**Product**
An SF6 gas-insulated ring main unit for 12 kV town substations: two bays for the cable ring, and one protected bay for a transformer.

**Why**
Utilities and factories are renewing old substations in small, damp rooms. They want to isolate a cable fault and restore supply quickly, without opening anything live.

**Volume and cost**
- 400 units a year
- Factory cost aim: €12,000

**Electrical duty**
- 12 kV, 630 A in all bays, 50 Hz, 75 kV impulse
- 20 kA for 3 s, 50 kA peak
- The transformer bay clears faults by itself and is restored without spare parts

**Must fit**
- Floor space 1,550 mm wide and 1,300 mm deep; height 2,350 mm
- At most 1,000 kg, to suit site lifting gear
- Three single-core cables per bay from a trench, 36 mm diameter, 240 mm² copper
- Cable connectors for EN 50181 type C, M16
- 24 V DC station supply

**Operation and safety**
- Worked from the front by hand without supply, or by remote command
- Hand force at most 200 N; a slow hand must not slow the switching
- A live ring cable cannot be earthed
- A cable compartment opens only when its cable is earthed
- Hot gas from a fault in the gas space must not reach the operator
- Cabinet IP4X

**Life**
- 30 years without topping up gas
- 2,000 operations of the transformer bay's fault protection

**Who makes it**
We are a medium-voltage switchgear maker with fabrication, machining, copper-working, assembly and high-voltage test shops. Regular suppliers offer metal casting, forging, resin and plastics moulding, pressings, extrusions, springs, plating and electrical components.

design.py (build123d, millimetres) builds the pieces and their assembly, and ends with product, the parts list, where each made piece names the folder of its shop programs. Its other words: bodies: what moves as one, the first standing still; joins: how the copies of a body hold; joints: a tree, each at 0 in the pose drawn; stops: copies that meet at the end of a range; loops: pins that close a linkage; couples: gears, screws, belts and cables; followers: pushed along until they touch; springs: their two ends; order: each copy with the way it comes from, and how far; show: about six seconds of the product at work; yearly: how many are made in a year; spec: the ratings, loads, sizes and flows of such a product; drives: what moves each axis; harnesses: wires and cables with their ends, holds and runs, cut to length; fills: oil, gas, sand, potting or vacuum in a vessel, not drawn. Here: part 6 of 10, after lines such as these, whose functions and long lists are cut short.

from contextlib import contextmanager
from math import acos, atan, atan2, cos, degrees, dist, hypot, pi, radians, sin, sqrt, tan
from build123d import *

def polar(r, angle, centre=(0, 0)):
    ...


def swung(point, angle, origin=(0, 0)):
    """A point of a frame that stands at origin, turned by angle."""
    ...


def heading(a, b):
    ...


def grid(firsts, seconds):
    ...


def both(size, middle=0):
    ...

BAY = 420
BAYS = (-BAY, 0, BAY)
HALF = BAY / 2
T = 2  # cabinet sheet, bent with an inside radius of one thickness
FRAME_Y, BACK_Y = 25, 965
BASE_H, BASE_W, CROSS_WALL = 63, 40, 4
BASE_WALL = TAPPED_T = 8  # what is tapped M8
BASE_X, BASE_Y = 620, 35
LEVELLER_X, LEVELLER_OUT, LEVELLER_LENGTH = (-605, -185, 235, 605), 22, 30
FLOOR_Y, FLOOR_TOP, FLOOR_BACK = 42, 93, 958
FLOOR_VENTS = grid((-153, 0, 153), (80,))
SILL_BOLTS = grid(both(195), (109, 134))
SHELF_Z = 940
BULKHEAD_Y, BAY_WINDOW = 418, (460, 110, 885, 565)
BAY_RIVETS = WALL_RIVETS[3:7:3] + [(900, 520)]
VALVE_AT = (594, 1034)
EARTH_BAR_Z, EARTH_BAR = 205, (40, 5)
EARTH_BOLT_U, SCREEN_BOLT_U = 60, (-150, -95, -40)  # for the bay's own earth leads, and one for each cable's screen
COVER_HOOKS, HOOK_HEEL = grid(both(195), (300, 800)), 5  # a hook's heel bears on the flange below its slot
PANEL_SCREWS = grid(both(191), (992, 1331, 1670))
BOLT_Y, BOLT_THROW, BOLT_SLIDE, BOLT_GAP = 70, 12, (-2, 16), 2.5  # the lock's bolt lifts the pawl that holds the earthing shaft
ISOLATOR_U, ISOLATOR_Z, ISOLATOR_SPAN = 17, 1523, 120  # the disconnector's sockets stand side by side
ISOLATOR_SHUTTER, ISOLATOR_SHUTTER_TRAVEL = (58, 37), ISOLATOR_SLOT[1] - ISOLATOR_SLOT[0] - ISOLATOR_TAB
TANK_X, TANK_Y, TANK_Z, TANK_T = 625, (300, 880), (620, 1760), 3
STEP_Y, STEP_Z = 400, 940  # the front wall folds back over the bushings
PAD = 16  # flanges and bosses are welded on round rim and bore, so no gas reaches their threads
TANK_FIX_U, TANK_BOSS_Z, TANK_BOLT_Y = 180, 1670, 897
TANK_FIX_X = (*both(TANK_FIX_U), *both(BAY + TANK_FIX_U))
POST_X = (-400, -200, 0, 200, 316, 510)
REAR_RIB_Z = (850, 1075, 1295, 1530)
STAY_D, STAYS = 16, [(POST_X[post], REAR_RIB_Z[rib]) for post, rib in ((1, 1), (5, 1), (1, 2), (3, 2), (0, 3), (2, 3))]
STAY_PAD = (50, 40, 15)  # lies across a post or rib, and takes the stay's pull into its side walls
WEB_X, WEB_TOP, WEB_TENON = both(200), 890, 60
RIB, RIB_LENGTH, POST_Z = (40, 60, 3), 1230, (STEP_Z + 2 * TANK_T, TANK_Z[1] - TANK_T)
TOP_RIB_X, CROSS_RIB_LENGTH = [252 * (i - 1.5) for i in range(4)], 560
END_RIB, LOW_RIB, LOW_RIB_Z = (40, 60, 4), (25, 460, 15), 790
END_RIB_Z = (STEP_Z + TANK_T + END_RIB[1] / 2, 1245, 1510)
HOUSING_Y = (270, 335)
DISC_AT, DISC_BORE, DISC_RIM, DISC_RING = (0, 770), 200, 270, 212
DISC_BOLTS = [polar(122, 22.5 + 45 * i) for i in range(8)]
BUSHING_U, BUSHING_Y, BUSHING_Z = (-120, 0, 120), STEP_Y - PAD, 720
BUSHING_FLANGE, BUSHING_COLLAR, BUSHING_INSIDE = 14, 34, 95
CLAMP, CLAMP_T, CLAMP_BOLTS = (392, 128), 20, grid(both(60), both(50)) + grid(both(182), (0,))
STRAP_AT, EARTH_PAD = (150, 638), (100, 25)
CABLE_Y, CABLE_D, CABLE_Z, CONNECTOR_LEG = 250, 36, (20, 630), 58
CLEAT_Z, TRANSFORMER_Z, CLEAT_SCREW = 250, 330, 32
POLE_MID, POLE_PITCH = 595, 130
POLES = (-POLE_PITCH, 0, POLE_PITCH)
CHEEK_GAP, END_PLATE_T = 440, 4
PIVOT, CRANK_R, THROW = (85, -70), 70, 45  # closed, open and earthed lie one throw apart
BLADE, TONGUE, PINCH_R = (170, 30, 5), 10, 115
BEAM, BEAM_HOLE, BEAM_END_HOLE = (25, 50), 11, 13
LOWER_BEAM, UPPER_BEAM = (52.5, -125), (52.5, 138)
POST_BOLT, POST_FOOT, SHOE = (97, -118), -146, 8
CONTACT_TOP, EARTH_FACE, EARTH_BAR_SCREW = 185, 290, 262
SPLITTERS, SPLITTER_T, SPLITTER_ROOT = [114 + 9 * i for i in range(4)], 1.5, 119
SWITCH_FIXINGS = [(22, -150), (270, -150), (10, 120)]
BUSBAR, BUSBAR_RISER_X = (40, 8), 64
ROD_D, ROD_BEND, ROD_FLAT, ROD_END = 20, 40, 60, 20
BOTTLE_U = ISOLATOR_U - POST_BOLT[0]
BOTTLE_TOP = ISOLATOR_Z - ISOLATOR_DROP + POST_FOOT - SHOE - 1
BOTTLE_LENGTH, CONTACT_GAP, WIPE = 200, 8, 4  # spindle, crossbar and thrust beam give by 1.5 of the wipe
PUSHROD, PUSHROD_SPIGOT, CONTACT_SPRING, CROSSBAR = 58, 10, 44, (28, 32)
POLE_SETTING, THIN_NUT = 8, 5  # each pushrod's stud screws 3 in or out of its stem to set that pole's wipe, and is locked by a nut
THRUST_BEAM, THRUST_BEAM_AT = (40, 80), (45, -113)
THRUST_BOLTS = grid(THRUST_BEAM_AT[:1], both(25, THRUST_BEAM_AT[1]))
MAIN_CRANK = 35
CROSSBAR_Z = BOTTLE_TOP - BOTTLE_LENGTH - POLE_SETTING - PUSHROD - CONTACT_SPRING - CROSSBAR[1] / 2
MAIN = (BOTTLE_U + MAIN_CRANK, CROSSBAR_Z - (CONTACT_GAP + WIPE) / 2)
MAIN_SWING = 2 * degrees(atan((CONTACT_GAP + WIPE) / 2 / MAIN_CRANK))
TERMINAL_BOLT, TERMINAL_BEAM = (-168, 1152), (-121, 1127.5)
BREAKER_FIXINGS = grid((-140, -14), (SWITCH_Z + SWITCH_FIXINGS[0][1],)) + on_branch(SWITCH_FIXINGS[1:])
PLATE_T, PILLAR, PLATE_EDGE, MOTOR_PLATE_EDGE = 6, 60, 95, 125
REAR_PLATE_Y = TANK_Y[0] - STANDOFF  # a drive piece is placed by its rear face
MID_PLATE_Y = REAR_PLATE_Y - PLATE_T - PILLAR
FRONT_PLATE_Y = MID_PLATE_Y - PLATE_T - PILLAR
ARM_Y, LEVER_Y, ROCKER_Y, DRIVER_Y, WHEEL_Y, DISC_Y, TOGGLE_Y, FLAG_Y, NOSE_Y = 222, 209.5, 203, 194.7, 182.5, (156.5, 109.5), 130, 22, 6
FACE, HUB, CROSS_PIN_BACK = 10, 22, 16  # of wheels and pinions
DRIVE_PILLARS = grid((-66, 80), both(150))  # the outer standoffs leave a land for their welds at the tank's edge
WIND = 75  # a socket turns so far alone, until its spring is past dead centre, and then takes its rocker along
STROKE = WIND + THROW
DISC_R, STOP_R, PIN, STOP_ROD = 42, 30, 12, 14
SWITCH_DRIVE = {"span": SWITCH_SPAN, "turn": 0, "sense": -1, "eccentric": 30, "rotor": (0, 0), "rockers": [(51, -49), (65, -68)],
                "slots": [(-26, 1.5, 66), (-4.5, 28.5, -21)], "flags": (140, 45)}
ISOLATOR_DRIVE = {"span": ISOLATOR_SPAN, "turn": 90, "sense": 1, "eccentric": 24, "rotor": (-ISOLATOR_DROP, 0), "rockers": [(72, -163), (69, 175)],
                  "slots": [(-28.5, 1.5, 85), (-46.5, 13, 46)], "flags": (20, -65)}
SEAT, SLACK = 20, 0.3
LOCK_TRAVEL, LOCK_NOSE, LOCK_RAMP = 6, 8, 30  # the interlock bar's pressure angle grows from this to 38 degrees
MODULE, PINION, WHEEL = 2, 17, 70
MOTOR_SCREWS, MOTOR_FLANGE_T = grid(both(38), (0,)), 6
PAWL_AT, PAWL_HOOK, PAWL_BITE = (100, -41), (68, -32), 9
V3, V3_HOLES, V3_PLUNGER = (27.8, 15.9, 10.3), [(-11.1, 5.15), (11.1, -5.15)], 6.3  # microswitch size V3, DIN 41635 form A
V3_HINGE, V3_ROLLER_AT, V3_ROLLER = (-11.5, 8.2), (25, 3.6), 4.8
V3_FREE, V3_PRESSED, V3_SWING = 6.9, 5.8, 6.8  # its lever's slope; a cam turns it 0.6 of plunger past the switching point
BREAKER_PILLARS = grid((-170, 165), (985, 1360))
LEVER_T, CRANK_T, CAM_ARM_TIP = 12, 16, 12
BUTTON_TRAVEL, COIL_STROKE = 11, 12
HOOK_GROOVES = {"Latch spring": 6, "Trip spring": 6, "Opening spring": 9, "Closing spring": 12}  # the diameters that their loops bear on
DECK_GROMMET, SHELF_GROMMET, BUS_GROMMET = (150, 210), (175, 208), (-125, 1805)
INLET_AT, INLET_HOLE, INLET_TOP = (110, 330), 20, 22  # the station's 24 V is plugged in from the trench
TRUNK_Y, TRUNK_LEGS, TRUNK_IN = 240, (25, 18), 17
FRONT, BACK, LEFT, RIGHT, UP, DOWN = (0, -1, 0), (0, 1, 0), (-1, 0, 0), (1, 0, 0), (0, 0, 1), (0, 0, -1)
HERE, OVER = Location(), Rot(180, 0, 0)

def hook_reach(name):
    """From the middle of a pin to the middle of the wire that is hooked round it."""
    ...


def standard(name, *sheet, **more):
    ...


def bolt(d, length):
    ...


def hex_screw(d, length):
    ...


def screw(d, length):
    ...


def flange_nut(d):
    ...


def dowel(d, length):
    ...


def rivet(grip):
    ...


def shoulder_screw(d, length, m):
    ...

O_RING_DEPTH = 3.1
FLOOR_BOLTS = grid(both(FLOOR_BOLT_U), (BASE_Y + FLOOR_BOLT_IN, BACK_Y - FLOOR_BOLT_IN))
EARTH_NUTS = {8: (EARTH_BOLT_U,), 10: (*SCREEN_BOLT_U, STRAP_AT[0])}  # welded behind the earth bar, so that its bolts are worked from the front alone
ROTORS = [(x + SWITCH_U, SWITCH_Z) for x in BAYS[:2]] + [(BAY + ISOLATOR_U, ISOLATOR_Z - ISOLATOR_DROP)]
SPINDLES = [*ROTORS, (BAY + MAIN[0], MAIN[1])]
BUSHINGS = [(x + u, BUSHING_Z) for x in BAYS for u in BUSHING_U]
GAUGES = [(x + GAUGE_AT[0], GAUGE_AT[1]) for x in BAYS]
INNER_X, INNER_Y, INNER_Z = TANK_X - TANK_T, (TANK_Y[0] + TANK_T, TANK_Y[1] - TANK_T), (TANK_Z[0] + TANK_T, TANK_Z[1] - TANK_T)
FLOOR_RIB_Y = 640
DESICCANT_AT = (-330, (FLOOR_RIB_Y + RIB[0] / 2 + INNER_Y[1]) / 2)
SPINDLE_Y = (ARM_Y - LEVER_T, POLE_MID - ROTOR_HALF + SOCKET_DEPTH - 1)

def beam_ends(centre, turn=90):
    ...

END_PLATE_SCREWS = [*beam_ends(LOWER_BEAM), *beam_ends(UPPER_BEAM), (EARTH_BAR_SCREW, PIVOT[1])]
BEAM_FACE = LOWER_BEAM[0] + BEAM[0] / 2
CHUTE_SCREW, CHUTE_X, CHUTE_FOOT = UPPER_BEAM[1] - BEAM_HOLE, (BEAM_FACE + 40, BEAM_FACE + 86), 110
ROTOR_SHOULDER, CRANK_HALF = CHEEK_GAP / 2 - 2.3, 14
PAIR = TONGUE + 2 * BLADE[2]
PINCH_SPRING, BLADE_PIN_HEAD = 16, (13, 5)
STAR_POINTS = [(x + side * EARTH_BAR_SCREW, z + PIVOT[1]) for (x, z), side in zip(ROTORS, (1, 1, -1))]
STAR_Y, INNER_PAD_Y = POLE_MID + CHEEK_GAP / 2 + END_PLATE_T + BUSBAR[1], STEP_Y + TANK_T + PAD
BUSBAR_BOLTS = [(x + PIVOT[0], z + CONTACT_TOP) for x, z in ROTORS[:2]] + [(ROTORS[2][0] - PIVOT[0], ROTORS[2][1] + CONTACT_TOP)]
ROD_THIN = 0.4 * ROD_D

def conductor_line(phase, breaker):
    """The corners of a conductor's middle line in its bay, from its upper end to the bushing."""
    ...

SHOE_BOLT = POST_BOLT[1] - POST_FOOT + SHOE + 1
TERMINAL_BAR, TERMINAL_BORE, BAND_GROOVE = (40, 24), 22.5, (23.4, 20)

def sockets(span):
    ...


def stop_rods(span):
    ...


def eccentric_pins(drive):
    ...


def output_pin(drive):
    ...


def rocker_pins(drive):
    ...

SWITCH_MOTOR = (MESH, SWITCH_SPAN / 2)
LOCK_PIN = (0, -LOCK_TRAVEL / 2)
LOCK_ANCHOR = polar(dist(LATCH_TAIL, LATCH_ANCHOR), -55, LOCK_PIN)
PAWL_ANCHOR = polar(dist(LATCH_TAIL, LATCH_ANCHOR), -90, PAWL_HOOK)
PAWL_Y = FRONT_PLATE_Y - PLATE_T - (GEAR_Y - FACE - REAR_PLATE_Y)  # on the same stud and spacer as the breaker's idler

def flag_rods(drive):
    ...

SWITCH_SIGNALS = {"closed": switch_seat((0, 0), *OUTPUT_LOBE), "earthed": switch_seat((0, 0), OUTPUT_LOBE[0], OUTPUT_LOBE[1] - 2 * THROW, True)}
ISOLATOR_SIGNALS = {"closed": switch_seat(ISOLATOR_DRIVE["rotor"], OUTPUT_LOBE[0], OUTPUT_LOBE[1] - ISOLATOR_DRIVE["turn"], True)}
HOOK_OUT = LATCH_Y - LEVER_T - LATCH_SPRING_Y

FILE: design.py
# ================================================================ assembly: each copy's place, body, joins and step
PLACES, BODIES, JOINS, STEPS = {}, {"frame": []}, [], [[]]
JOINTS, STOPS, LOOPS, COUPLES, FOLLOWERS, SPRINGS, DRIVES = [], [], [], [], [], [], []


def on(point, way):
    """Stands a round piece on a point, its z along way."""
    return Location(Plane(point, z_dir=way))


def front(at, y=0, turn=0, x=0):
    """Sets a piece at (u, z) and depth y in the bay at x, its z toward the operator, turned anticlockwise."""
    return Pos(x + at[0], y, at[1]) * Rot(90, 0, 0) * Rot(0, 0, turn)


def spot(place, point=(0, 0, 0)):
    return [round(v, 4) for v in (place * Pos(point)).position]


def axis_of(place, way=UP):
    return [round(v, 6) for v in (place * Pos(way)).position - place.position]


def copy(piece, place, body="frame", **joins):
    """Adds a copy, joined (weld=, press=, ...) to others, and gives its name."""
    PLACES.setdefault(piece, []).append(place)
    name = f"{piece}-{len(PLACES[piece])}"
    BODIES.setdefault(body, []).append(name)
    for kind, others in joins.items():
        JOINS.extend([name, other, kind] for other in ([others] if isinstance(others, str) else others))
    return name


def put(names, way=None, travel=150):
    """A step of the order. way is the side it comes from, or a list of moves from its place outward."""
    how = {"path": [list(move) for move in way]} if way and not isinstance(way[0], (int, float)) else {"from": list(way), "travel": travel} if way else {}
    STEPS[-1].append({"put": names, **how})
    return names


def fit(piece, place, way=None, travel=150, body="frame", **joins):
    return put([copy(piece, place, body, **joins)], way, travel)[0]


def fit_all(piece, places, way=None, travel=60, body="frame", **joins):
    """Copies that go in at one step; along their own z, if no way is given."""
    return put([copy(piece, place, body, **joins) for place in places], way or axis_of(places[0]), travel)


def fasten(piece, points, way, travel=30, body="frame", then=(), **joins):
    """Round pieces that stand on points and come from way; then are the moves that lead on out of a tight place."""
    return fit_all(piece, [on(point, way) for point in points], [[travel * v for v in way], *then] if then else way, travel, body, **joins)


@contextmanager
def aside(name, way=None, travel=150):
    """What is fitted inside is built aside, and then put in as one."""
    STEPS.append([])
    yield
    steps = STEPS.pop()
    STEPS[-1].append({"group": name, "steps": steps})
    put([f"@{name}"], way, travel)


def joint(name, kind, at, axis, span=None, on_body="frame", stops=(), **more):
    """The body that moves has the joint's name; stops are the pairs that meet at the ends of its range."""
    JOINTS.append({"name": name, "type": kind, "on": on_body, "moves": name, "at": list(at), "axis": list(axis), **({"range": list(span)} if span else {}), **more})
    STOPS.extend({"joint": name, "at": end, "between": list(pair)} for end, pair in zip(span or (), stops) if pair)


def spring(piece, start, end, bodies, way, travel=40, crank=False):
    """A coil spring between seats of two bodies, or hooked round pins there. On a crank it pulls at the middle of the pin, which turns in its loop."""
    line, reach = (Vector(end) - Vector(start)).normalized(), hook_reach(piece) if piece in HOOK_GROOVES else 0
    start, end = Vector(start) - line * reach, Vector(end) + line * (0 if crank else reach)
    name = fit(piece, Location(Plane(start, x_dir=line.cross(Vector(BACK)), z_dir=line)) if reach else on(start, line), way, travel, bodies[0])
    SPRINGS.append({"copy": name, "from": [bodies[0], list(start)], "to": [bodies[1], list(end)]})
    return name


def meshed(first, first_teeth, first_turn, second, second_teeth):
    """The turn at which the second gear's gap meets the first one's tooth."""
    way = heading(first, second)
    return way + 180 + ((way - first_turn) * first_teeth / 360 % 1 + 0.5) * 360 / second_teeth


SWITCHES = ("switch 1", "switch 2", "disconnector")
EARTHINGS = ("earthing 1", "earthing 2", "earthing 3")
ROTOR_BODIES = ("rotor 1", "rotor 2", "rotor 3", "breaker")
DRIVE_FRAMES = [front(ROTORS[0]), front(ROTORS[1]), front((BAY + ISOLATOR_U, ISOLATOR_Z), turn=ISOLATOR_DRIVE["turn"])]
SWITCH_FRAMES = [front(ROTORS[0], POLE_MID), front(ROTORS[1], POLE_MID), front(ROTORS[2], POLE_MID) * Rot(0, 180, 0)]
FIXINGS = [[spot(frame, (*at, 0))[::2] for at in SWITCH_FIXINGS] for frame in SWITCH_FRAMES[:2]] + [[(BAY + u, z) for u, z in BREAKER_FIXINGS]]
END_PLATE_Y = both(CHEEK_GAP / 2 + END_PLATE_T, POLE_MID)


def fit_bay_plate(n, side, welded_to):
    x, piece = BAYS[n - 1], f"{'Right' if side > 0 else 'Left'} {'duct' if n == 2 else 'bay'} plate"
    with aside(f"{piece.lower()} {n}", (side, 0, 0)):
        plate = fit(piece, Pos(x, 0, 0), weld=welded_to)
        fit_all("Cover hook", [Pos(x + u, FRAME_Y, z) for u, z in COVER_HOOKS if u * side > 0], FRONT, weld=plate)
        fasten("Clinch nut", [(x + u, FRAME_Y + T, z) for u, z in PANEL_SCREWS if u * side > 0], BACK, press=plate)
        if side > 0:
            fit("Wiring rail", Pos(x + HALF - T, TRUNK_Y, 0), LEFT, weld=plate)
    return plate


def fit_base_channel(side, web, welded_to=()):
    """The front or the rear one, with the nuts of its levelling screws; gives the channel and the screws' places."""
    spots = [(-side * x, web + side * LEVELLER_OUT) for x in LEVELLER_X]
    with aside(f"{'rear' if side > 0 else 'front'} channel", (0, side, 0)):
        beam = fit("Base channel", Pos(0, web, 0) * Rot(0, 0, 180 * (side < 0)), weld=welded_to)
        fit_all("Weld nut", [Pos(*at, BASE_WALL) for at in spots], [(0, 0, 5), (0, 60 * side, 0)], weld=beam)
    return beam, [(*at, LEVELLER_LENGTH) for at in spots]


def build_frame():
    with aside("base"):
        long, front_screws = fit_base_channel(-1, BASE_Y + BASE_W)
        cross = fit_all("Cross channel", [Pos(x, (BASE_Y + BACK_Y) / 2, 0) * Rot(0, 0, 180 * (x < 0)) for x in (*both(BASE_X - BASE_W), *both(HALF - BASE_W / 2))], BACK, weld=long)
        _, rear_screws = fit_base_channel(1, BACK_Y - BASE_W, cross)
        fasten("Levelling screw", front_screws + rear_screws, UP, 80)
    for n, x in enumerate(BAYS, 1):
        with aside(f"bay frame {n}", UP, 1800):
            floor = fit("Floor pan" if n > 1 else "Entry floor pan", Pos(x, 0, 0))
            fasten("Vent mesh", [(x + u, FLOOR_Y + T, z) for u, z in FLOOR_VENTS], BACK, glue=floor)
            bulkhead = fit("Bulkhead", Pos(x, BULKHEAD_Y, 0), UP, weld=floor)
            for d, places in EARTH_NUTS.items():
                fasten(f"Weld nut M{d}", [(x + u, BULKHEAD_Y + T, EARTH_BAR_Z) for u in places], BACK, weld=bulkhead)
            left = fit_bay_plate(n, -1, [floor, bulkhead])
            across = [fit("Shelf", Pos(x, 0, SHELF_Z), RIGHT, weld=left), fit("Cable rail", Pos(x, CABLE_Y + 26, CLEAT_Z), RIGHT, weld=left)]
            if n == 3:
                across.append(fit("Cable rail", Pos(x, CABLE_Y + 58, TRANSFORMER_Z), RIGHT, weld=left))
            fit("Sill", Pos(x, FRAME_Y + T, 0), RIGHT)
            fit_bay_plate(n, 1, [floor, bulkhead, *across])
            fasten(bolt(8, 12), [(x + u, FRAME_Y, z) for u, z in SILL_BOLTS], FRONT)
            fit("Gland plate", Pos(x, 0, BASE_H + T), UP, 30, snap=floor)
            fit("Grommet", Pos(x, 0, SHELF_Z + T) * Pos(*SHELF_GROMMET), UP, 30, snap=across[0])
            if n == 1:
                fit("Control inlet", Pos(x, 0, BASE_H + T) * Pos(*INLET_AT), UP, 30, snap=floor)
        for points, sideways in ((FLOOR_BOLTS[0::2], 20), (FLOOR_BOLTS[1::2], -20)):
            fasten(bolt(8, 12), [(x + u, y, BASE_H + T) for u, y in points], UP, 16, then=[(0, sideways, 0), (0, 0, 100)])
    fasten(rivet(4), [(x + T, y, z) for x in both(HALF) for y, z in BAY_RIVETS], RIGHT)
    fit("Main earth bar", Pos(0, BULKHEAD_Y, EARTH_BAR_Z), LEFT, 1400)
    fasten(bolt(8, 20), [(x + EARTH_BOLT_U, BULKHEAD_Y - EARTH_BAR[1], EARTH_BAR_Z) for x in BAYS], FRONT)
    fasten("Bar screw", [(x + u, BULKHEAD_Y - EARTH_BAR[1], EARTH_BAR_Z) for x in BAYS for u in EARTH_NUTS[10] if x + u != STRAP_AT[0]], FRONT)


def weld_tank():
    wall = fit("Tank front", HERE)
    fit_all("Seal housing", [front(at, TANK_Y[0]) for at in SPINDLES], weld=wall)
    pillars = [spot(frame, (*at, 0))[::2] for frame in DRIVE_FRAMES for at in DRIVE_PILLARS] + [(BAY + u, z) for u, z in BREAKER_PILLARS]
    fit_all("Standoff", [front(at, TANK_Y[0]) for at in pillars], weld=wall)
    fasten("Standoff", [(x, INNER_Y[0], z) for module in FIXINGS for x, z in module], BACK, weld=wall)
    fit_all("Gauge pipe", [front(at, TANK_Y[0]) for at in GAUGES], weld=wall)
    fasten("Tank boss", [(x, TANK_Y[0], TANK_BOSS_Z) for x in TANK_FIX_X], FRONT, weld=wall)
    fit_all("Earth pad", [front(STRAP_AT, STEP_Y)], weld=wall)
    fit("Earth pad", front((STAR_POINTS[1][0], STRAP_AT[1]), INNER_PAD_Y), BACK, weld=wall)
    fit_all("Bushing flange", [front((x, BUSHING_Z), STEP_Y) for x in BAYS], weld=wall)
    posts = fit_all("Tank post", [Pos(x, INNER_Y[0] + RIB[1] / 2, sum(POST_Z) / 2) for x in POST_X], BACK, weld=wall)
    for x, z in STAYS:
        foot = INNER_Y[0] + RIB[1] + STAY_PAD[2]
        seat = fit("Stay pad", front((x, z), foot), BACK, weld=posts[POST_X.index(x)])
        fasten("Tank stay", [(x, foot, z)], BACK, weld=seat)
    floor = fit("Tank floor", Pos(0, 0, TANK_Z[0]), DOWN, weld=wall)
    keel = fit("Tank rib", Pos(0, FLOOR_RIB_Y, INNER_Z[0] + RIB[1] / 2) * Rot(0, 90, 0) * Rot(0, 0, 90), UP, weld=floor)
    fit_all("Tank web", [Pos(x, 0, 0) for x in WEB_X], [(0, 0, 70), (0, 500, 0)], weld=[wall, floor, keel])
    fit("Desiccant cage", Pos(*DESICCANT_AT, INNER_Z[0]), UP, weld=floor)
    fit("Relief flange", Pos(*DISC_AT, TANK_Z[0]) * OVER, DOWN, weld=floor)
    ends = [fit("Left tank end", Pos(-TANK_X, 0, 0), LEFT, weld=[wall, floor]), fit("Right tank end", Pos(INNER_X, 0, 0), RIGHT, weld=[wall, floor])]
    for side, end in zip((-1, 1), ends):
        on_step, *upper = [Pos(side * (INNER_X - END_RIB[0] / 2), sum(TANK_Y) / 2, z) * Rot(90, 0, 0) for z in END_RIB_Z]
        fit("End rib", on_step, BACK, 600, weld=[end, wall])
        fit_all("End rib", upper, BACK, 600, weld=end)
        fit("Low end rib", Pos(side * (INNER_X - LOW_RIB[0] / 2), FLOOR_RIB_Y, LOW_RIB_Z), BACK, 600, weld=end)
    fasten("Valve boss", [(-TANK_X, *VALVE_AT)], LEFT, weld=ends[0])
    top = fit("Tank top", Pos(0, 0, INNER_Z[1]), UP, weld=[wall, *ends, *posts])
    fit_all("Top rib", [Pos(x, sum(TANK_Y) / 2, TANK_Z[1] + RIB[1] / 2) * Rot(90, 0, 0) for x in TOP_RIB_X], UP, weld=top)
    fit_all("Lifting lug", [Pos(x, 480, TANK_Z[1]) for x in both(590)], UP, weld=top)


def fit_bushings_and_seals():
    for n, at in enumerate(BUSHINGS, 1):
        with aside(f"bushing {n}", FRONT, 250):
            inserts = put([copy(piece, front(at, BUSHING_Y)) for piece in ("Bushing rod", "Bushing screen")])
            fit("Bushing", front(at, BUSHING_Y), FRONT, 250, overmould=inserts)
            fit("O-ring", front(at, BUSHING_Y - O_RING_DEPTH / 2), BACK)
    fit_all("Bushing clamp", [front((x, BUSHING_Z), BUSHING_Y) for x in BAYS], travel=150)
    fasten(bolt(8, 35), [(x + u, BUSHING_Y - CLAMP_T, BUSHING_Z + z) for x in BAYS for u, z in CLAMP_BOLTS], FRONT, 40)
    for n, (at, body) in enumerate(zip(SPINDLES, ROTOR_BODIES), 1):
        housing, rear, ahead = f"Seal housing-{n}", front(at, HOUSING_Y[1]), front(at, HOUSING_Y[0] + 12)
        fit("Shaft seal", front(at, HOUSING_Y[0] + 13) * OVER, FRONT, 60, press=housing)
        with aside(f"spindle {n}", BACK, 200):
            spindle = fit("Spindle", front(at, SPINDLE_Y[1]), body=body)
            put([copy("Rear bearing inner ring", rear, body, press=spindle), copy("Rear bearing outer ring", rear, press=housing)], FRONT)
        put([copy("Bearing inner ring", ahead, body, press=spindle), copy("Bearing outer ring", ahead, press=housing)], FRONT, 100)
        fit("Circlip", front(at, HOUSING_Y[0]), FRONT, 100, body, snap=spindle)
    with aside("bursting disc", DOWN):
        fit("Bursting disc", Pos(*DISC_AT, TANK_Z[0] - PAD) * OVER)
        fit("Disc O-ring", Pos(*DISC_AT, TANK_Z[0] - PAD - O_RING_DEPTH / 2), UP)
    fasten(bolt(8, 20), [(*swung(at, 0, DISC_AT), TANK_Z[0] - PAD - 10) for at in DISC_BOLTS], DOWN)
    fasten("Filling valve", [(-TANK_X - 2, *VALVE_AT)], LEFT)


def fit_conductors(n):
    """They hang on their unit, and go into the tank with it."""
    for phase in range(3):
        top = conductor_line(phase, n == 2)[0]
        fit(f"{'Breaker' if n == 2 else 'Switch'} conductor L{phase + 1}", Pos(BAYS[n], 0, 0), [(0, 20, 0), (0, 0, -220 if n == 2 else -80), (0, 400, 0)])
        fasten("Bar screw", [(BAYS[n] + top.X, top.Y + ROD_THIN / 2, top.Z - ROD_END)], BACK, 35)


def switch_ways(n):
    """Out of the front plate, out of the rear one (these two are swapped for the disconnector), toward the rotor, toward the earth contacts, and up."""
    return [axis_of(SWITCH_FRAMES[n], way) for way in (UP, DOWN, LEFT, RIGHT, BACK)]


def fit_switch_poles(n):
    frame, rotor = SWITCH_FRAMES[n], ROTOR_BODIES[n]
    at = lambda point=(0, 0), z=0: frame * Pos(*point, z)
    out, back, left, right, up = switch_ways(n)
    face = lambda points, a: [spot(frame, (a, b, z)) for b, z in points]
    beam, place, thick = ("Insulating beam", at(LOWER_BEAM), BEAM[0]) if n < 2 else ("Thrust beam", at(), THRUST_BEAM[0])
    fit(beam, place)
    for k, pole in enumerate(POLES, 1):
        blades, link = f"blades {n + 1} L{k}", f"link {n + 1} L{k}"
        link_pin, pinch = (PIVOT[0], PIVOT[1] + CRANK_R), (PIVOT[0], PIVOT[1] + PINCH_R)
        with aside(f"pole {n + 1} L{k}", right):
            fit("Pivot post", at(z=pole))
            fit("Blade", at(PIVOT, pole + TONGUE / 2), out, 20, blades)
            fit_all("Blade pin", [at(point, pole + PAIR / 2) for point in (PIVOT, pinch)], body=blades)
            fit("Link pin", at(link_pin, pole + TONGUE / 2) * OVER, back, 40, blades)
            fit("Link", at((0, CRANK_R), pole) * Rot(0, 0, heading((0, 0), PIVOT)), back, 40, link)
            fit("Blade", at(PIVOT, pole - PAIR / 2), back, 60, blades)
            fit_all("Pinch spring", [at(point, pole - PAIR / 2) * OVER for point in (PIVOT, pinch)], body=blades)
            fit_all("Lock nut", [at(point, pole - PAIR / 2 - PINCH_SPRING) * OVER for point in (PIVOT, pinch)], body=blades)
        joint(blades, "hinge", spot(at(PIVOT, pole)), back)
        joint(link, "hinge", spot(at((0, CRANK_R), pole)), out, on_body=rotor)
        LOOPS.append({"between": [link, blades], "at": spot(at(link_pin, pole)), "axis": out})
    fasten(bolt(8, thick + 15), face(grid(both(BEAM_HOLE, LOWER_BEAM[1]), POLES), BEAM_FACE - thick), left, thick + 25)
    with aside(f"rotor casting {n + 1}", left):
        stub = fit("Rotor stub", front(ROTORS[n], POLE_MID), body=rotor)
        shaft = fit("Rotor", front(ROTORS[n], POLE_MID), BACK, body=rotor, overmould=stub)
    fit("Crank rod", at((0, CRANK_R), POLES[0] - CRANK_HALF), out, 300, rotor, glue=shaft)
    with aside(f"contact beam {n + 1}", up):
        fit("Insulating beam", at(UPPER_BEAM))
        fit_all("Fixed contact", [at(z=pole) for pole in POLES], right)
        fasten(bolt(8, 40), face(grid(both(BEAM_HOLE, UPPER_BEAM[1]), POLES), BEAM_FACE - BEAM[0]), left, 50)
        for k, pole in enumerate(POLES if n < 2 else (), 1):
            with aside(f"arc chute {n + 1} L{k}", right):
                holder = fit("Chute holder", at(z=pole))
                fit_all("Splitter plate", [at((a, 0), pole) for a in SPLITTERS], DOWN, glue=holder)
            fasten("Chute screw", face([(CHUTE_SCREW, pole)], CHUTE_X[1]), right, 70)


def fit_end_plates(n):
    """With the bolts of the beams, and the earth contacts between them."""
    frame, (_, _, left, right, _) = SWITCH_FRAMES[n], switch_ways(n)
    seen = lambda points: [spot(frame, (*point, 0))[::2] for point in points]
    if n < 2:
        piece, origin, shafts, screws = "Switch end plate", ROTORS[n], [ROTORS[n]], {bolt(8, 20): seen(END_PLATE_SCREWS[:-1])}
    else:
        piece, origin, shafts = "Breaker end plate", (BAY, 0), SPINDLES[2:]
        screws = {bolt(10, 25): seen(THRUST_BOLTS), bolt(8, 20): seen(beam_ends(UPPER_BEAM)), hex_screw(8, 20): [(BAY + u, z) for u, z in beam_ends(TERMINAL_BEAM, 0)]}
    for y, way, inward in zip(END_PLATE_Y, (FRONT, BACK), (BACK, FRONT)):
        with aside(f"end plate {n + 1} {'ab'[way == BACK]}", way):
            plate = fit(piece, front(origin, y + inward[1] * END_PLATE_T / 2))
            if bushed := [at for at in shafts if way == BACK or at not in ROTORS]:
                fasten("Rotor bush", [(x, y + inward[1] * END_PLATE_T, z) for x, z in bushed], inward, press=plate)
        for name, points in screws.items():
            fasten(name, [(x, y, z) for x, z in points], way)
    with aside(f"earth contacts {n + 1}", right):
        fit("Switch earth bar", frame if n < 2 else frame * Pos(0, 2 * PIVOT[1], 0) * OVER)
        fit_all("Earth contact", [frame * Pos(0, 0, pole) for pole in POLES], left)
        fasten("Bar screw", [spot(frame, (EARTH_FACE + BUSBAR[1], PIVOT[1], pole)) for pole in POLES], right)
    fasten(bolt(8, 12), [(x, END_PLATE_Y[0], z) for x, z in seen(END_PLATE_SCREWS[-1:])], FRONT)


def fix_unit(points, *way_out):
    fasten(bolt(8, 20), [(x, END_PLATE_Y[0] + END_PLATE_T, z) for x, z in points], BACK, then=way_out)


def build_switch(n):
    with aside(f"switch unit {n + 1}", BACK, 600):
        fit_switch_poles(n)
        fit_end_plates(n)
        fit_conductors(n)
    for point, aside_by in zip(FIXINGS[n], ((-50, 0, -45), (-70, 0, -45), (-70, 0, -18))):
        fix_unit([point], aside_by, (0, 600, 0))

def fit_breaker_poles():
    x, stem_end = BAY + BOTTLE_U, BOTTLE_TOP - BOTTLE_LENGTH
    foot = stem_end - POLE_SETTING - PUSHROD
    poles, stems = [POLE_MID + pole for pole in POLES], [f"stem L{k}" for k in (1, 2, 3)]
    joint("crossbar", "slide", (x, POLE_MID, CROSSBAR_Z), DOWN)
    LOOPS.append({"between": ["breaker", "crossbar"], "type": "slot", "at": [x, POLE_MID - CHEEK_GAP / 2 + 8.5, CROSSBAR_Z], "axis": FRONT,
                  "along": list(Vector(-MAIN_CRANK, 0, CROSSBAR_Z - MAIN[1]).normalized())})
    fit("Insulating beam", front(TERMINAL_BEAM, POLE_MID, 90, BAY))
    for y, stem in zip(poles, stems):
        terminal = fit("Sliding terminal", Pos(x, y, TERMINAL_BOLT[1]), UP)
        fasten(bolt(8, 40), [(BAY + u, y, TERMINAL_BEAM[1] - BEAM[0] / 2) for u in both(BEAM_HOLE, TERMINAL_BEAM[0])], DOWN, 50)
        fit("Contact band", Pos(x, y, TERMINAL_BOLT[1] - BAND_GROOVE[1] / 2), UP, 30, snap=terminal)
        place = Pos(x, y, BOTTLE_TOP) * OVER
        put([copy("Interrupter bottle", place), copy("Interrupter stem", place, stem)], UP)
        fit("Interrupter shoe", Pos(x, y, BOTTLE_TOP) * Rot(0, 0, 180), UP)
        fasten("Interrupter screw", [(x, y, BOTTLE_TOP + SHOE)], UP)
        joint(stem, "slide", (x, y, stem_end), DOWN, (0, CONTACT_GAP))
        fit("Threaded stud", Pos(x, y, stem_end + 20), DOWN, 60, stem)
        fit("Pole nut", Pos(x, y, stem_end - THIN_NUT), DOWN, 60, stem)
        fit("Pushrod", Pos(x, y, foot), DOWN, 60, stem)
        spring("Contact spring", (x, y, foot), (x, y, foot - CONTACT_SPRING), (stem, "crossbar"), DOWN)
    bar = fit("Crossbar", front((x, CROSSBAR_Z), POLE_MID), DOWN, 40, "crossbar")
    for y, stem in zip(poles, stems):
        length = CONTACT_SPRING + CROSSBAR[1] + WIPE
        head = fasten(shoulder_screw(12, length - PUSHROD_SPIGOT, 10), [(x, y, foot - length)], DOWN, 100, stem)[0]
        FOLLOWERS.append({"joint": stem, "between": [head, bar], "toward": -1})


def build_branch():
    with aside("branch unit", BACK, 600):
        fit_switch_poles(2)
        with aside("breaker poles", DOWN):
            fit_breaker_poles()
        fasten("Bar screw", [(BAY + BOTTLE_U, POLE_MID + pole - 15 - SHOE, BOTTLE_TOP + SHOE_BOLT) for pole in POLES], FRONT, then=[(-100, 0, 0)])
        with aside("breaker shaft", axis_of(front(MAIN, turn=-MAIN_SWING / 2), RIGHT)):
            shaft = fit("Breaker shaft", front(MAIN, POLE_MID, 0, BAY), body="breaker")
            for y, way in zip(both(CHEEK_GAP / 2 - 8.5, POLE_MID), (FRONT, BACK)):
                fit("Breaker fork", front(MAIN, y, 180 - MAIN_SWING / 2, BAY), way, 40, "breaker", weld=shaft)
        fit_end_plates(2)
        fit_conductors(2)
    fix_unit(FIXINGS[2][0::2], (-65, 0, 0))
    fix_unit(FIXINGS[2][1::2], (85, 0, 0))


def close_tank():
    fasten("Bar screw", [(x, BUSHING_Y + BUSHING_INSIDE + ROD_THIN, z) for x, z in BUSHINGS], BACK, 450)
    for pole in POLES:
        fit("Busbar", Pos(0, POLE_MID + pole, 0), BACK, 600)
        fasten("Bar screw", [(x, POLE_MID + pole, z + BUSBAR[1]) for x, z in BUSBAR_BOLTS], UP, 35)
    walls = ["Left tank end-1", "Right tank end-1"]
    for tie, points in (("Tank tie", FIXINGS[0][:2] + FIXINGS[1][:2] + FIXINGS[2][:2]), ("Upper tank tie", FIXINGS[2][2:3])):
        fit(tie, Pos(0, END_PLATE_Y[1], points[0][1]), BACK, weld=walls)
        fasten(bolt(8, 12), [(x, END_PLATE_Y[1] - END_PLATE_T, z) for x, z in points], FRONT, 45, then=[(0, 0, -95)])
    fit("Earth riser", HERE, [(0, 20, 0), (-80, 0, 0), (0, 0, 65), (0, 500, 0)])
    fasten("Short bar screw", [(STAR_POINTS[1][0], INNER_PAD_Y + EARTH_BAR[1], STRAP_AT[1])], BACK, then=[(-80, 0, 0), (0, 0, 70), (0, 450, 0)])
    fit("Earth link", HERE, BACK)
    for (x, z), bars, rise in zip(STAR_POINTS, (1, 2, 1), (-130, -130, 60)):
        fasten("Long bar screw", [(x, STAR_Y + bars * EARTH_BAR[1], z)], BACK, 60)
        fasten(flange_nut(10), [(x, END_PLATE_Y[1] - END_PLATE_T, z)], FRONT, then=[(0, 0, rise), (-50, 0, 0)])
    fit("Desiccant", Pos(*DESICCANT_AT, INNER_Z[0]), BACK, 250)
    braces = [fit("Stay pad", front(at, TANK_Y[1], 90), BACK, weld=f"Tank stay-{k}") for k, at in enumerate(STAYS, 1)]
    rear = fit("Tank rear", Pos(0, INNER_Y[1], 0), BACK, weld=[*walls, "Tank floor-1", "Tank top-1", "Tank web-1", "Tank web-2", *braces])
    for z in REAR_RIB_Z:
        fit("Tank rib", Pos(0, TANK_Y[1] + RIB[1] / 2, z) * Rot(0, 90, 0), BACK, 60, weld=[rear, *[brace for brace, at in zip(braces, STAYS) if at[1] == z]])


def cross_pin(place, d, length, body, *held):
    """A spring pin through a hub and its shaft, along the hub's y."""
    piece = standard(f"Cross pin {d}x{length}", f"slotted spring pin ISO 8752 {d} x {length}, heavy duty", "spring steel", "oiled spring steel", round(0.0037 * d * d * length, 1))
    return fit_all(piece, [place * Rot(-90, 0, 0) * Pos(0, 0, -length / 2)], travel=length + 4, body=body, press=held)


def fit_signal(name, seat, cam, pressed, way=FRONT):
    """A microswitch with its two screws, whose lever follows the cam."""
    turn, hinge = V3_PRESSED * pressed, seat * Pos(*V3_HINGE, V3[2] / 2)
    _, lever = put([copy("Auxiliary switch", seat), copy("Auxiliary switch lever", hinge * Rot(0, 0, V3_FREE - turn), name)], way)
    fasten(screw(3, 16), [Vector(spot(seat, (*hole, V3[2] / 2))) + Vector(way) * V3[2] / 2 for hole in V3_HOLES], way)
    joint(name, "hinge", spot(hinge), axis_of(seat, DOWN), (-turn, V3_SWING - turn))
    FOLLOWERS.append({"joint": name, "between": [lever, cam], "toward": -1})


def fit_motor(place, turn, body, ears=0):
    """A gear motor on the front of a plate, its pinion behind; gives case and shaft."""
    seat = place * Rot(0, 0, ears)
    case, shaft = put([copy("Motor case", seat), copy("Motor shaft", place * Rot(0, 0, turn), body)], FRONT)
    fasten(bolt(6, 12), [spot(seat, (*at, MOTOR_FLANGE_T)) for at in MOTOR_SCREWS], FRONT, 150)
    joint(body, "hinge", spot(place), FRONT)
    return case, shaft


BREAKER_OPEN = {"off button": BUTTON_TRAVEL, "breaker": MAIN_SWING}
SOCKETS_SHUT = {"shutter 5": ISOLATOR_SHUTTER_TRAVEL, "shutter 6": ISOLATOR_SHUTTER_TRAVEL}


def position(n, stage):
    """The joints of a three-position switch: 0 closed, 1 wound to open, 2 open, 3 wound to earth, 4 earthed."""
    return {EARTHINGS[n]: THROW * (stage > 3), f"{EARTHINGS[n]} socket": WIND * (stage > 2), SWITCHES[n]: THROW * (stage > 1), f"{SWITCHES[n]} socket": WIND * (stage > 0)}


def build_spring_drive(n):
    frame, rotor, motor = DRIVE_FRAMES[n], ROTOR_BODIES[n], n < 2
    kind, drive = ("Switch", SWITCH_DRIVE) if motor else ("Isolator", ISOLATOR_DRIVE)
    stages = list(reversed(position(n, 0)))
    inputs, outputs = stages[0::2], stages[1::2]
    wheel, lever, rod, sleeve, lock = (f"{name} {n + 1}" for name in ("gear wheel", "floating lever", "spring rod", "spring sleeve", "interlock"))
    at = lambda point, y, turn=0: frame * Pos(*point, -y) * Rot(0, 0, turn)
    centres, pins, pivot = sockets(drive["span"]), eccentric_pins(drive), output_pin(drive)
    turns, axis = both(90, -drive["sense"] * STROKE / 2), (0, -drive["sense"], 0)
    with aside(f"rear plate {n + 1}", FRONT, 300):
        plate = fit(f"{kind} rear plate", at((0, 0), REAR_PLATE_Y))
        fit_all("Bronze bush", [at(drive["rotor"], REAR_PLATE_Y - PLATE_T)], press=plate)
    fit_all("Pillar", [at(point, REAR_PLATE_Y - PLATE_T) for point in DRIVE_PILLARS])
    crank = fit("Output arm", front(ROTORS[n], ARM_Y), FRONT, body=rotor, press=f"Spindle-{n + 1}")
    fit(dowel(PIN, 18), at(pivot, ARM_Y), FRONT, body=rotor, press=crank)
    for state, seat in (SWITCH_SIGNALS if motor else ISOLATOR_SIGNALS).items():
        fit_signal(f"{state} signal {n + 1}", at((0, 0), REAR_PLATE_Y - PLATE_T) * seat, crank, state == "closed")
    fit(f"{kind} floating lever", at((0, 0), LEVER_Y), FRONT, body=lever)
    with aside(f"drive {n + 1}", FRONT, 300):
        plate = fit(f"{kind} middle plate", at((0, 0), MID_PLATE_Y))
        fit_all("Bronze bush", [at(point, MID_PLATE_Y - PLATE_T) for point in centres], press=plate)
        rods = fit_all("Stop rod", [at(point, ROCKER_Y) for point in stop_rods(drive["span"])], press=plate)
        discs, stops = [], []
        for k, (centre, turn, body) in enumerate(zip(centres, turns, inputs)):
            with aside(f"{body} shaft", FRONT, 250):
                shaft = fit("Socket shaft" if motor else "Isolator shaft", at(centre, ROCKER_Y, turn), body=body)
                discs.append([fit(f"{kind} eccentric", at(centre, y - 3, turn) * (HERE if k == motor else OVER), FRONT, 200, body, weld=shaft) for y in DISC_Y])
            if geared := motor and not k:
                gear = fit("Gear wheel", at(centre, WHEEL_Y, turn), BACK, 60, wheel)
            hub = fit("Driver arm", at(centre, DRIVER_Y, turn), BACK, 60, body)
            cross_pin(at(centre, DRIVER_Y - LEVER_T / 2, turn), 6, 35, body, hub, shaft)
            driver = fit(dowel(PIN, 30 if geared else 18), at(polar(STOP_R, turn, centre), ROCKER_Y), BACK, 40, body, press=hub)
            follower = fit(f"{kind} {'earthing ' * k}rocker", at(centre, ROCKER_Y), BACK, 40, outputs[k])
            fit(dowel(PIN, 14), at(rocker_pins(drive)[k], ROCKER_Y + PLATE_T), BACK, 40, outputs[k], press=follower)
            fit("Flag rod", at(flag_rods(drive)[k], ROCKER_Y), FRONT, 200, outputs[k], press=follower)
            stops += [(driver, follower), (follower, rods[k])]
        ends = [spot(at(pin, TOGGLE_Y)) for pin in pins]
        line = list((Vector(ends[1]) - Vector(ends[0])).normalized())
        between_shafts = [(-14, -10, 0), (-150, 0, 0)] if motor else [(2, 0, 0), (22, -12, 0), (150, 0, 0)]
        with aside(f"toggle {n + 1}", [axis_of(frame, move) for move in between_shafts]):
            fit(f"{kind} spring rod", at(pins[0], TOGGLE_Y, heading(*pins)) * Rot(90, 90, 0), body=rod)
            spring(f"{kind} spring", Vector(ends[0]) + Vector(line) * SEAT, Vector(ends[1]) - Vector(line) * SEAT, (rod, sleeve), line, 120)
            fit("Spring sleeve", at(pins[1], TOGGLE_Y, heading(*pins[::-1])) * Rot(90, 90, 0), line, 80, sleeve)
        for pin, body, pair in zip(pins, inputs, discs):
            fit(dowel(PIN, 55), at(pin, DISC_Y[0] + 1), FRONT, 80, body, press=pair)
        if motor:
            joint(wheel, "hinge", spot(at(centres[0], WHEEL_Y - FACE / 2)), FRONT)
            LOOPS.append({"between": [wheel, inputs[0]], "at": spot(at(polar(STOP_R, turns[0], centres[0]), WHEEL_Y - FACE / 2)), "axis": FRONT})
    fit_all("Pillar", [at(point, MID_PLATE_Y - PLATE_T) for point in DRIVE_PILLARS])
    with aside(f"front plate {n + 1}", FRONT, 200):
        plate = fit(f"{kind} front plate", at((0, 0), FRONT_PLATE_Y))
        fit_all("Bronze bush", [at(point, FRONT_PLATE_Y) * OVER for point in centres], press=plate)
        latch = fit(f"{kind} interlock bar", at(LOCK_PIN, FRONT_PLATE_Y + 9), BACK, 30, lock)
        fit_all("Guide screw", [at(LOCK_PIN, FRONT_PLATE_Y - PLATE_T - 0.2)], body=lock)
        if motor:
            pawl_body, face = f"earthing pawl {n + 1}", FRONT_PLATE_Y - PLATE_T
            fit("Idler spacer", at(PAWL_AT, face), FRONT)
            pawl = fit("Earthing pawl", at((0, 0), PAWL_Y), FRONT, 60, pawl_body)
            fit("Idler stud", at(PAWL_AT, face), FRONT)
            fit_all(flange_nut(12), [at(PAWL_AT, FRONT_PLATE_Y) * OVER])
            fit_all("Latch pin", [at(PAWL_HOOK, PAWL_Y - FACE)], body=pawl_body, press=pawl)
            fit_all("Pawl post", [at(PAWL_ANCHOR, face)], press=plate)
            spring("Latch spring", *[spot(at(point, PAWL_Y - FACE - HOOK_OUT)) for point in (PAWL_ANCHOR, PAWL_HOOK)], ("frame", pawl_body), FRONT)
        else:  # this bar lies level, so its weight can't bring it back
            fit_all("Latch pin", [at(LOCK_ANCHOR, FRONT_PLATE_Y - PLATE_T)], press=plate)
            spring("Latch spring", *[spot(at(point, FRONT_PLATE_Y - PLATE_T - HOOK_OUT)) for point in (LOCK_ANCHOR, LOCK_PIN)], ("frame", lock), FRONT)
    fit_all(bolt(8, 20), [at(point, FRONT_PLATE_Y - PLATE_T) for point in DRIVE_PILLARS])
    if motor:
        case, pinion = fit_motor(at(SWITCH_MOTOR, MID_PLATE_Y - PLATE_T), meshed(centres[0], WHEEL, turns[0], SWITCH_MOTOR, PINION), f"motor {n + 1}", 90)
        COUPLES.append({"follows": f"motor {n + 1}", "drive": wheel, "ratio": -WHEEL / PINION, "between": [pinion, gear]})
        DRIVES.append({"joint": inputs[0], "by": [case, pinion], "rated": 39, "peak": 60, "speed": 43, "brake": False})
        catch = fit("Lock disc", at(centres[1], PAWL_Y + (LEVER_T - FACE) / 2, turns[1]), FRONT, 100, inputs[1])
        cross_pin(at(centres[1], PAWL_Y - FACE / 2, turns[1]), 6, 35, inputs[1], catch, shaft)
        joint(pawl_body, "hinge", spot(at(PAWL_AT, PAWL_Y - FACE / 2)), BACK, (0, 10))
        FOLLOWERS.append({"joint": pawl_body, "between": [pawl, catch, f"Earthing bolt-{n + 1}"], "toward": -1})
    for i in range(4):
        first = {name: angle for name, angle in {**({} if motor else BREAKER_OPEN), **position(n, i)}.items() if name != stages[i]}
        if motor and i > 1:
            first[f"earthing bolt {n + 1}"] = BOLT_THROW
        joint(stages[i], "hinge", spot(at(centres[i // 2], ROCKER_Y - 4)), axis, (0, THROW if i % 2 else WIND), "frame" if i % 2 else stages[i + 1], [stops[i]] * 2, after=first)
    joint(rotor, "hinge", spot(at(drive["rotor"], TANK_Y[0])), axis)
    joint(lever, "hinge", spot(at(pivot, LEVER_Y - 3)), FRONT, on_body=rotor)
    for body, pin, (_, _, way) in zip(outputs, rocker_pins(drive), drive["slots"]):
        LOOPS.append({"between": [lever, body], "type": "slot", "at": spot(at(pin, LEVER_Y - 3)), "axis": FRONT, "along": axis_of(frame, (*polar(1, way), 0))})
    joint(rod, "hinge", ends[0], FRONT, on_body=inputs[0])
    joint(sleeve, "slide", ends[1], line, on_body=rod)
    LOOPS.append({"between": [sleeve, inputs[1]], "at": ends[1], "axis": FRONT})
    joint(lock, "slide", spot(at((0, 0), FRONT_PLATE_Y)), axis_of(frame, BACK), (0, LOCK_TRAVEL))
    FOLLOWERS.append({"joint": lock, "between": [latch, discs[1][1]], "toward": -1})
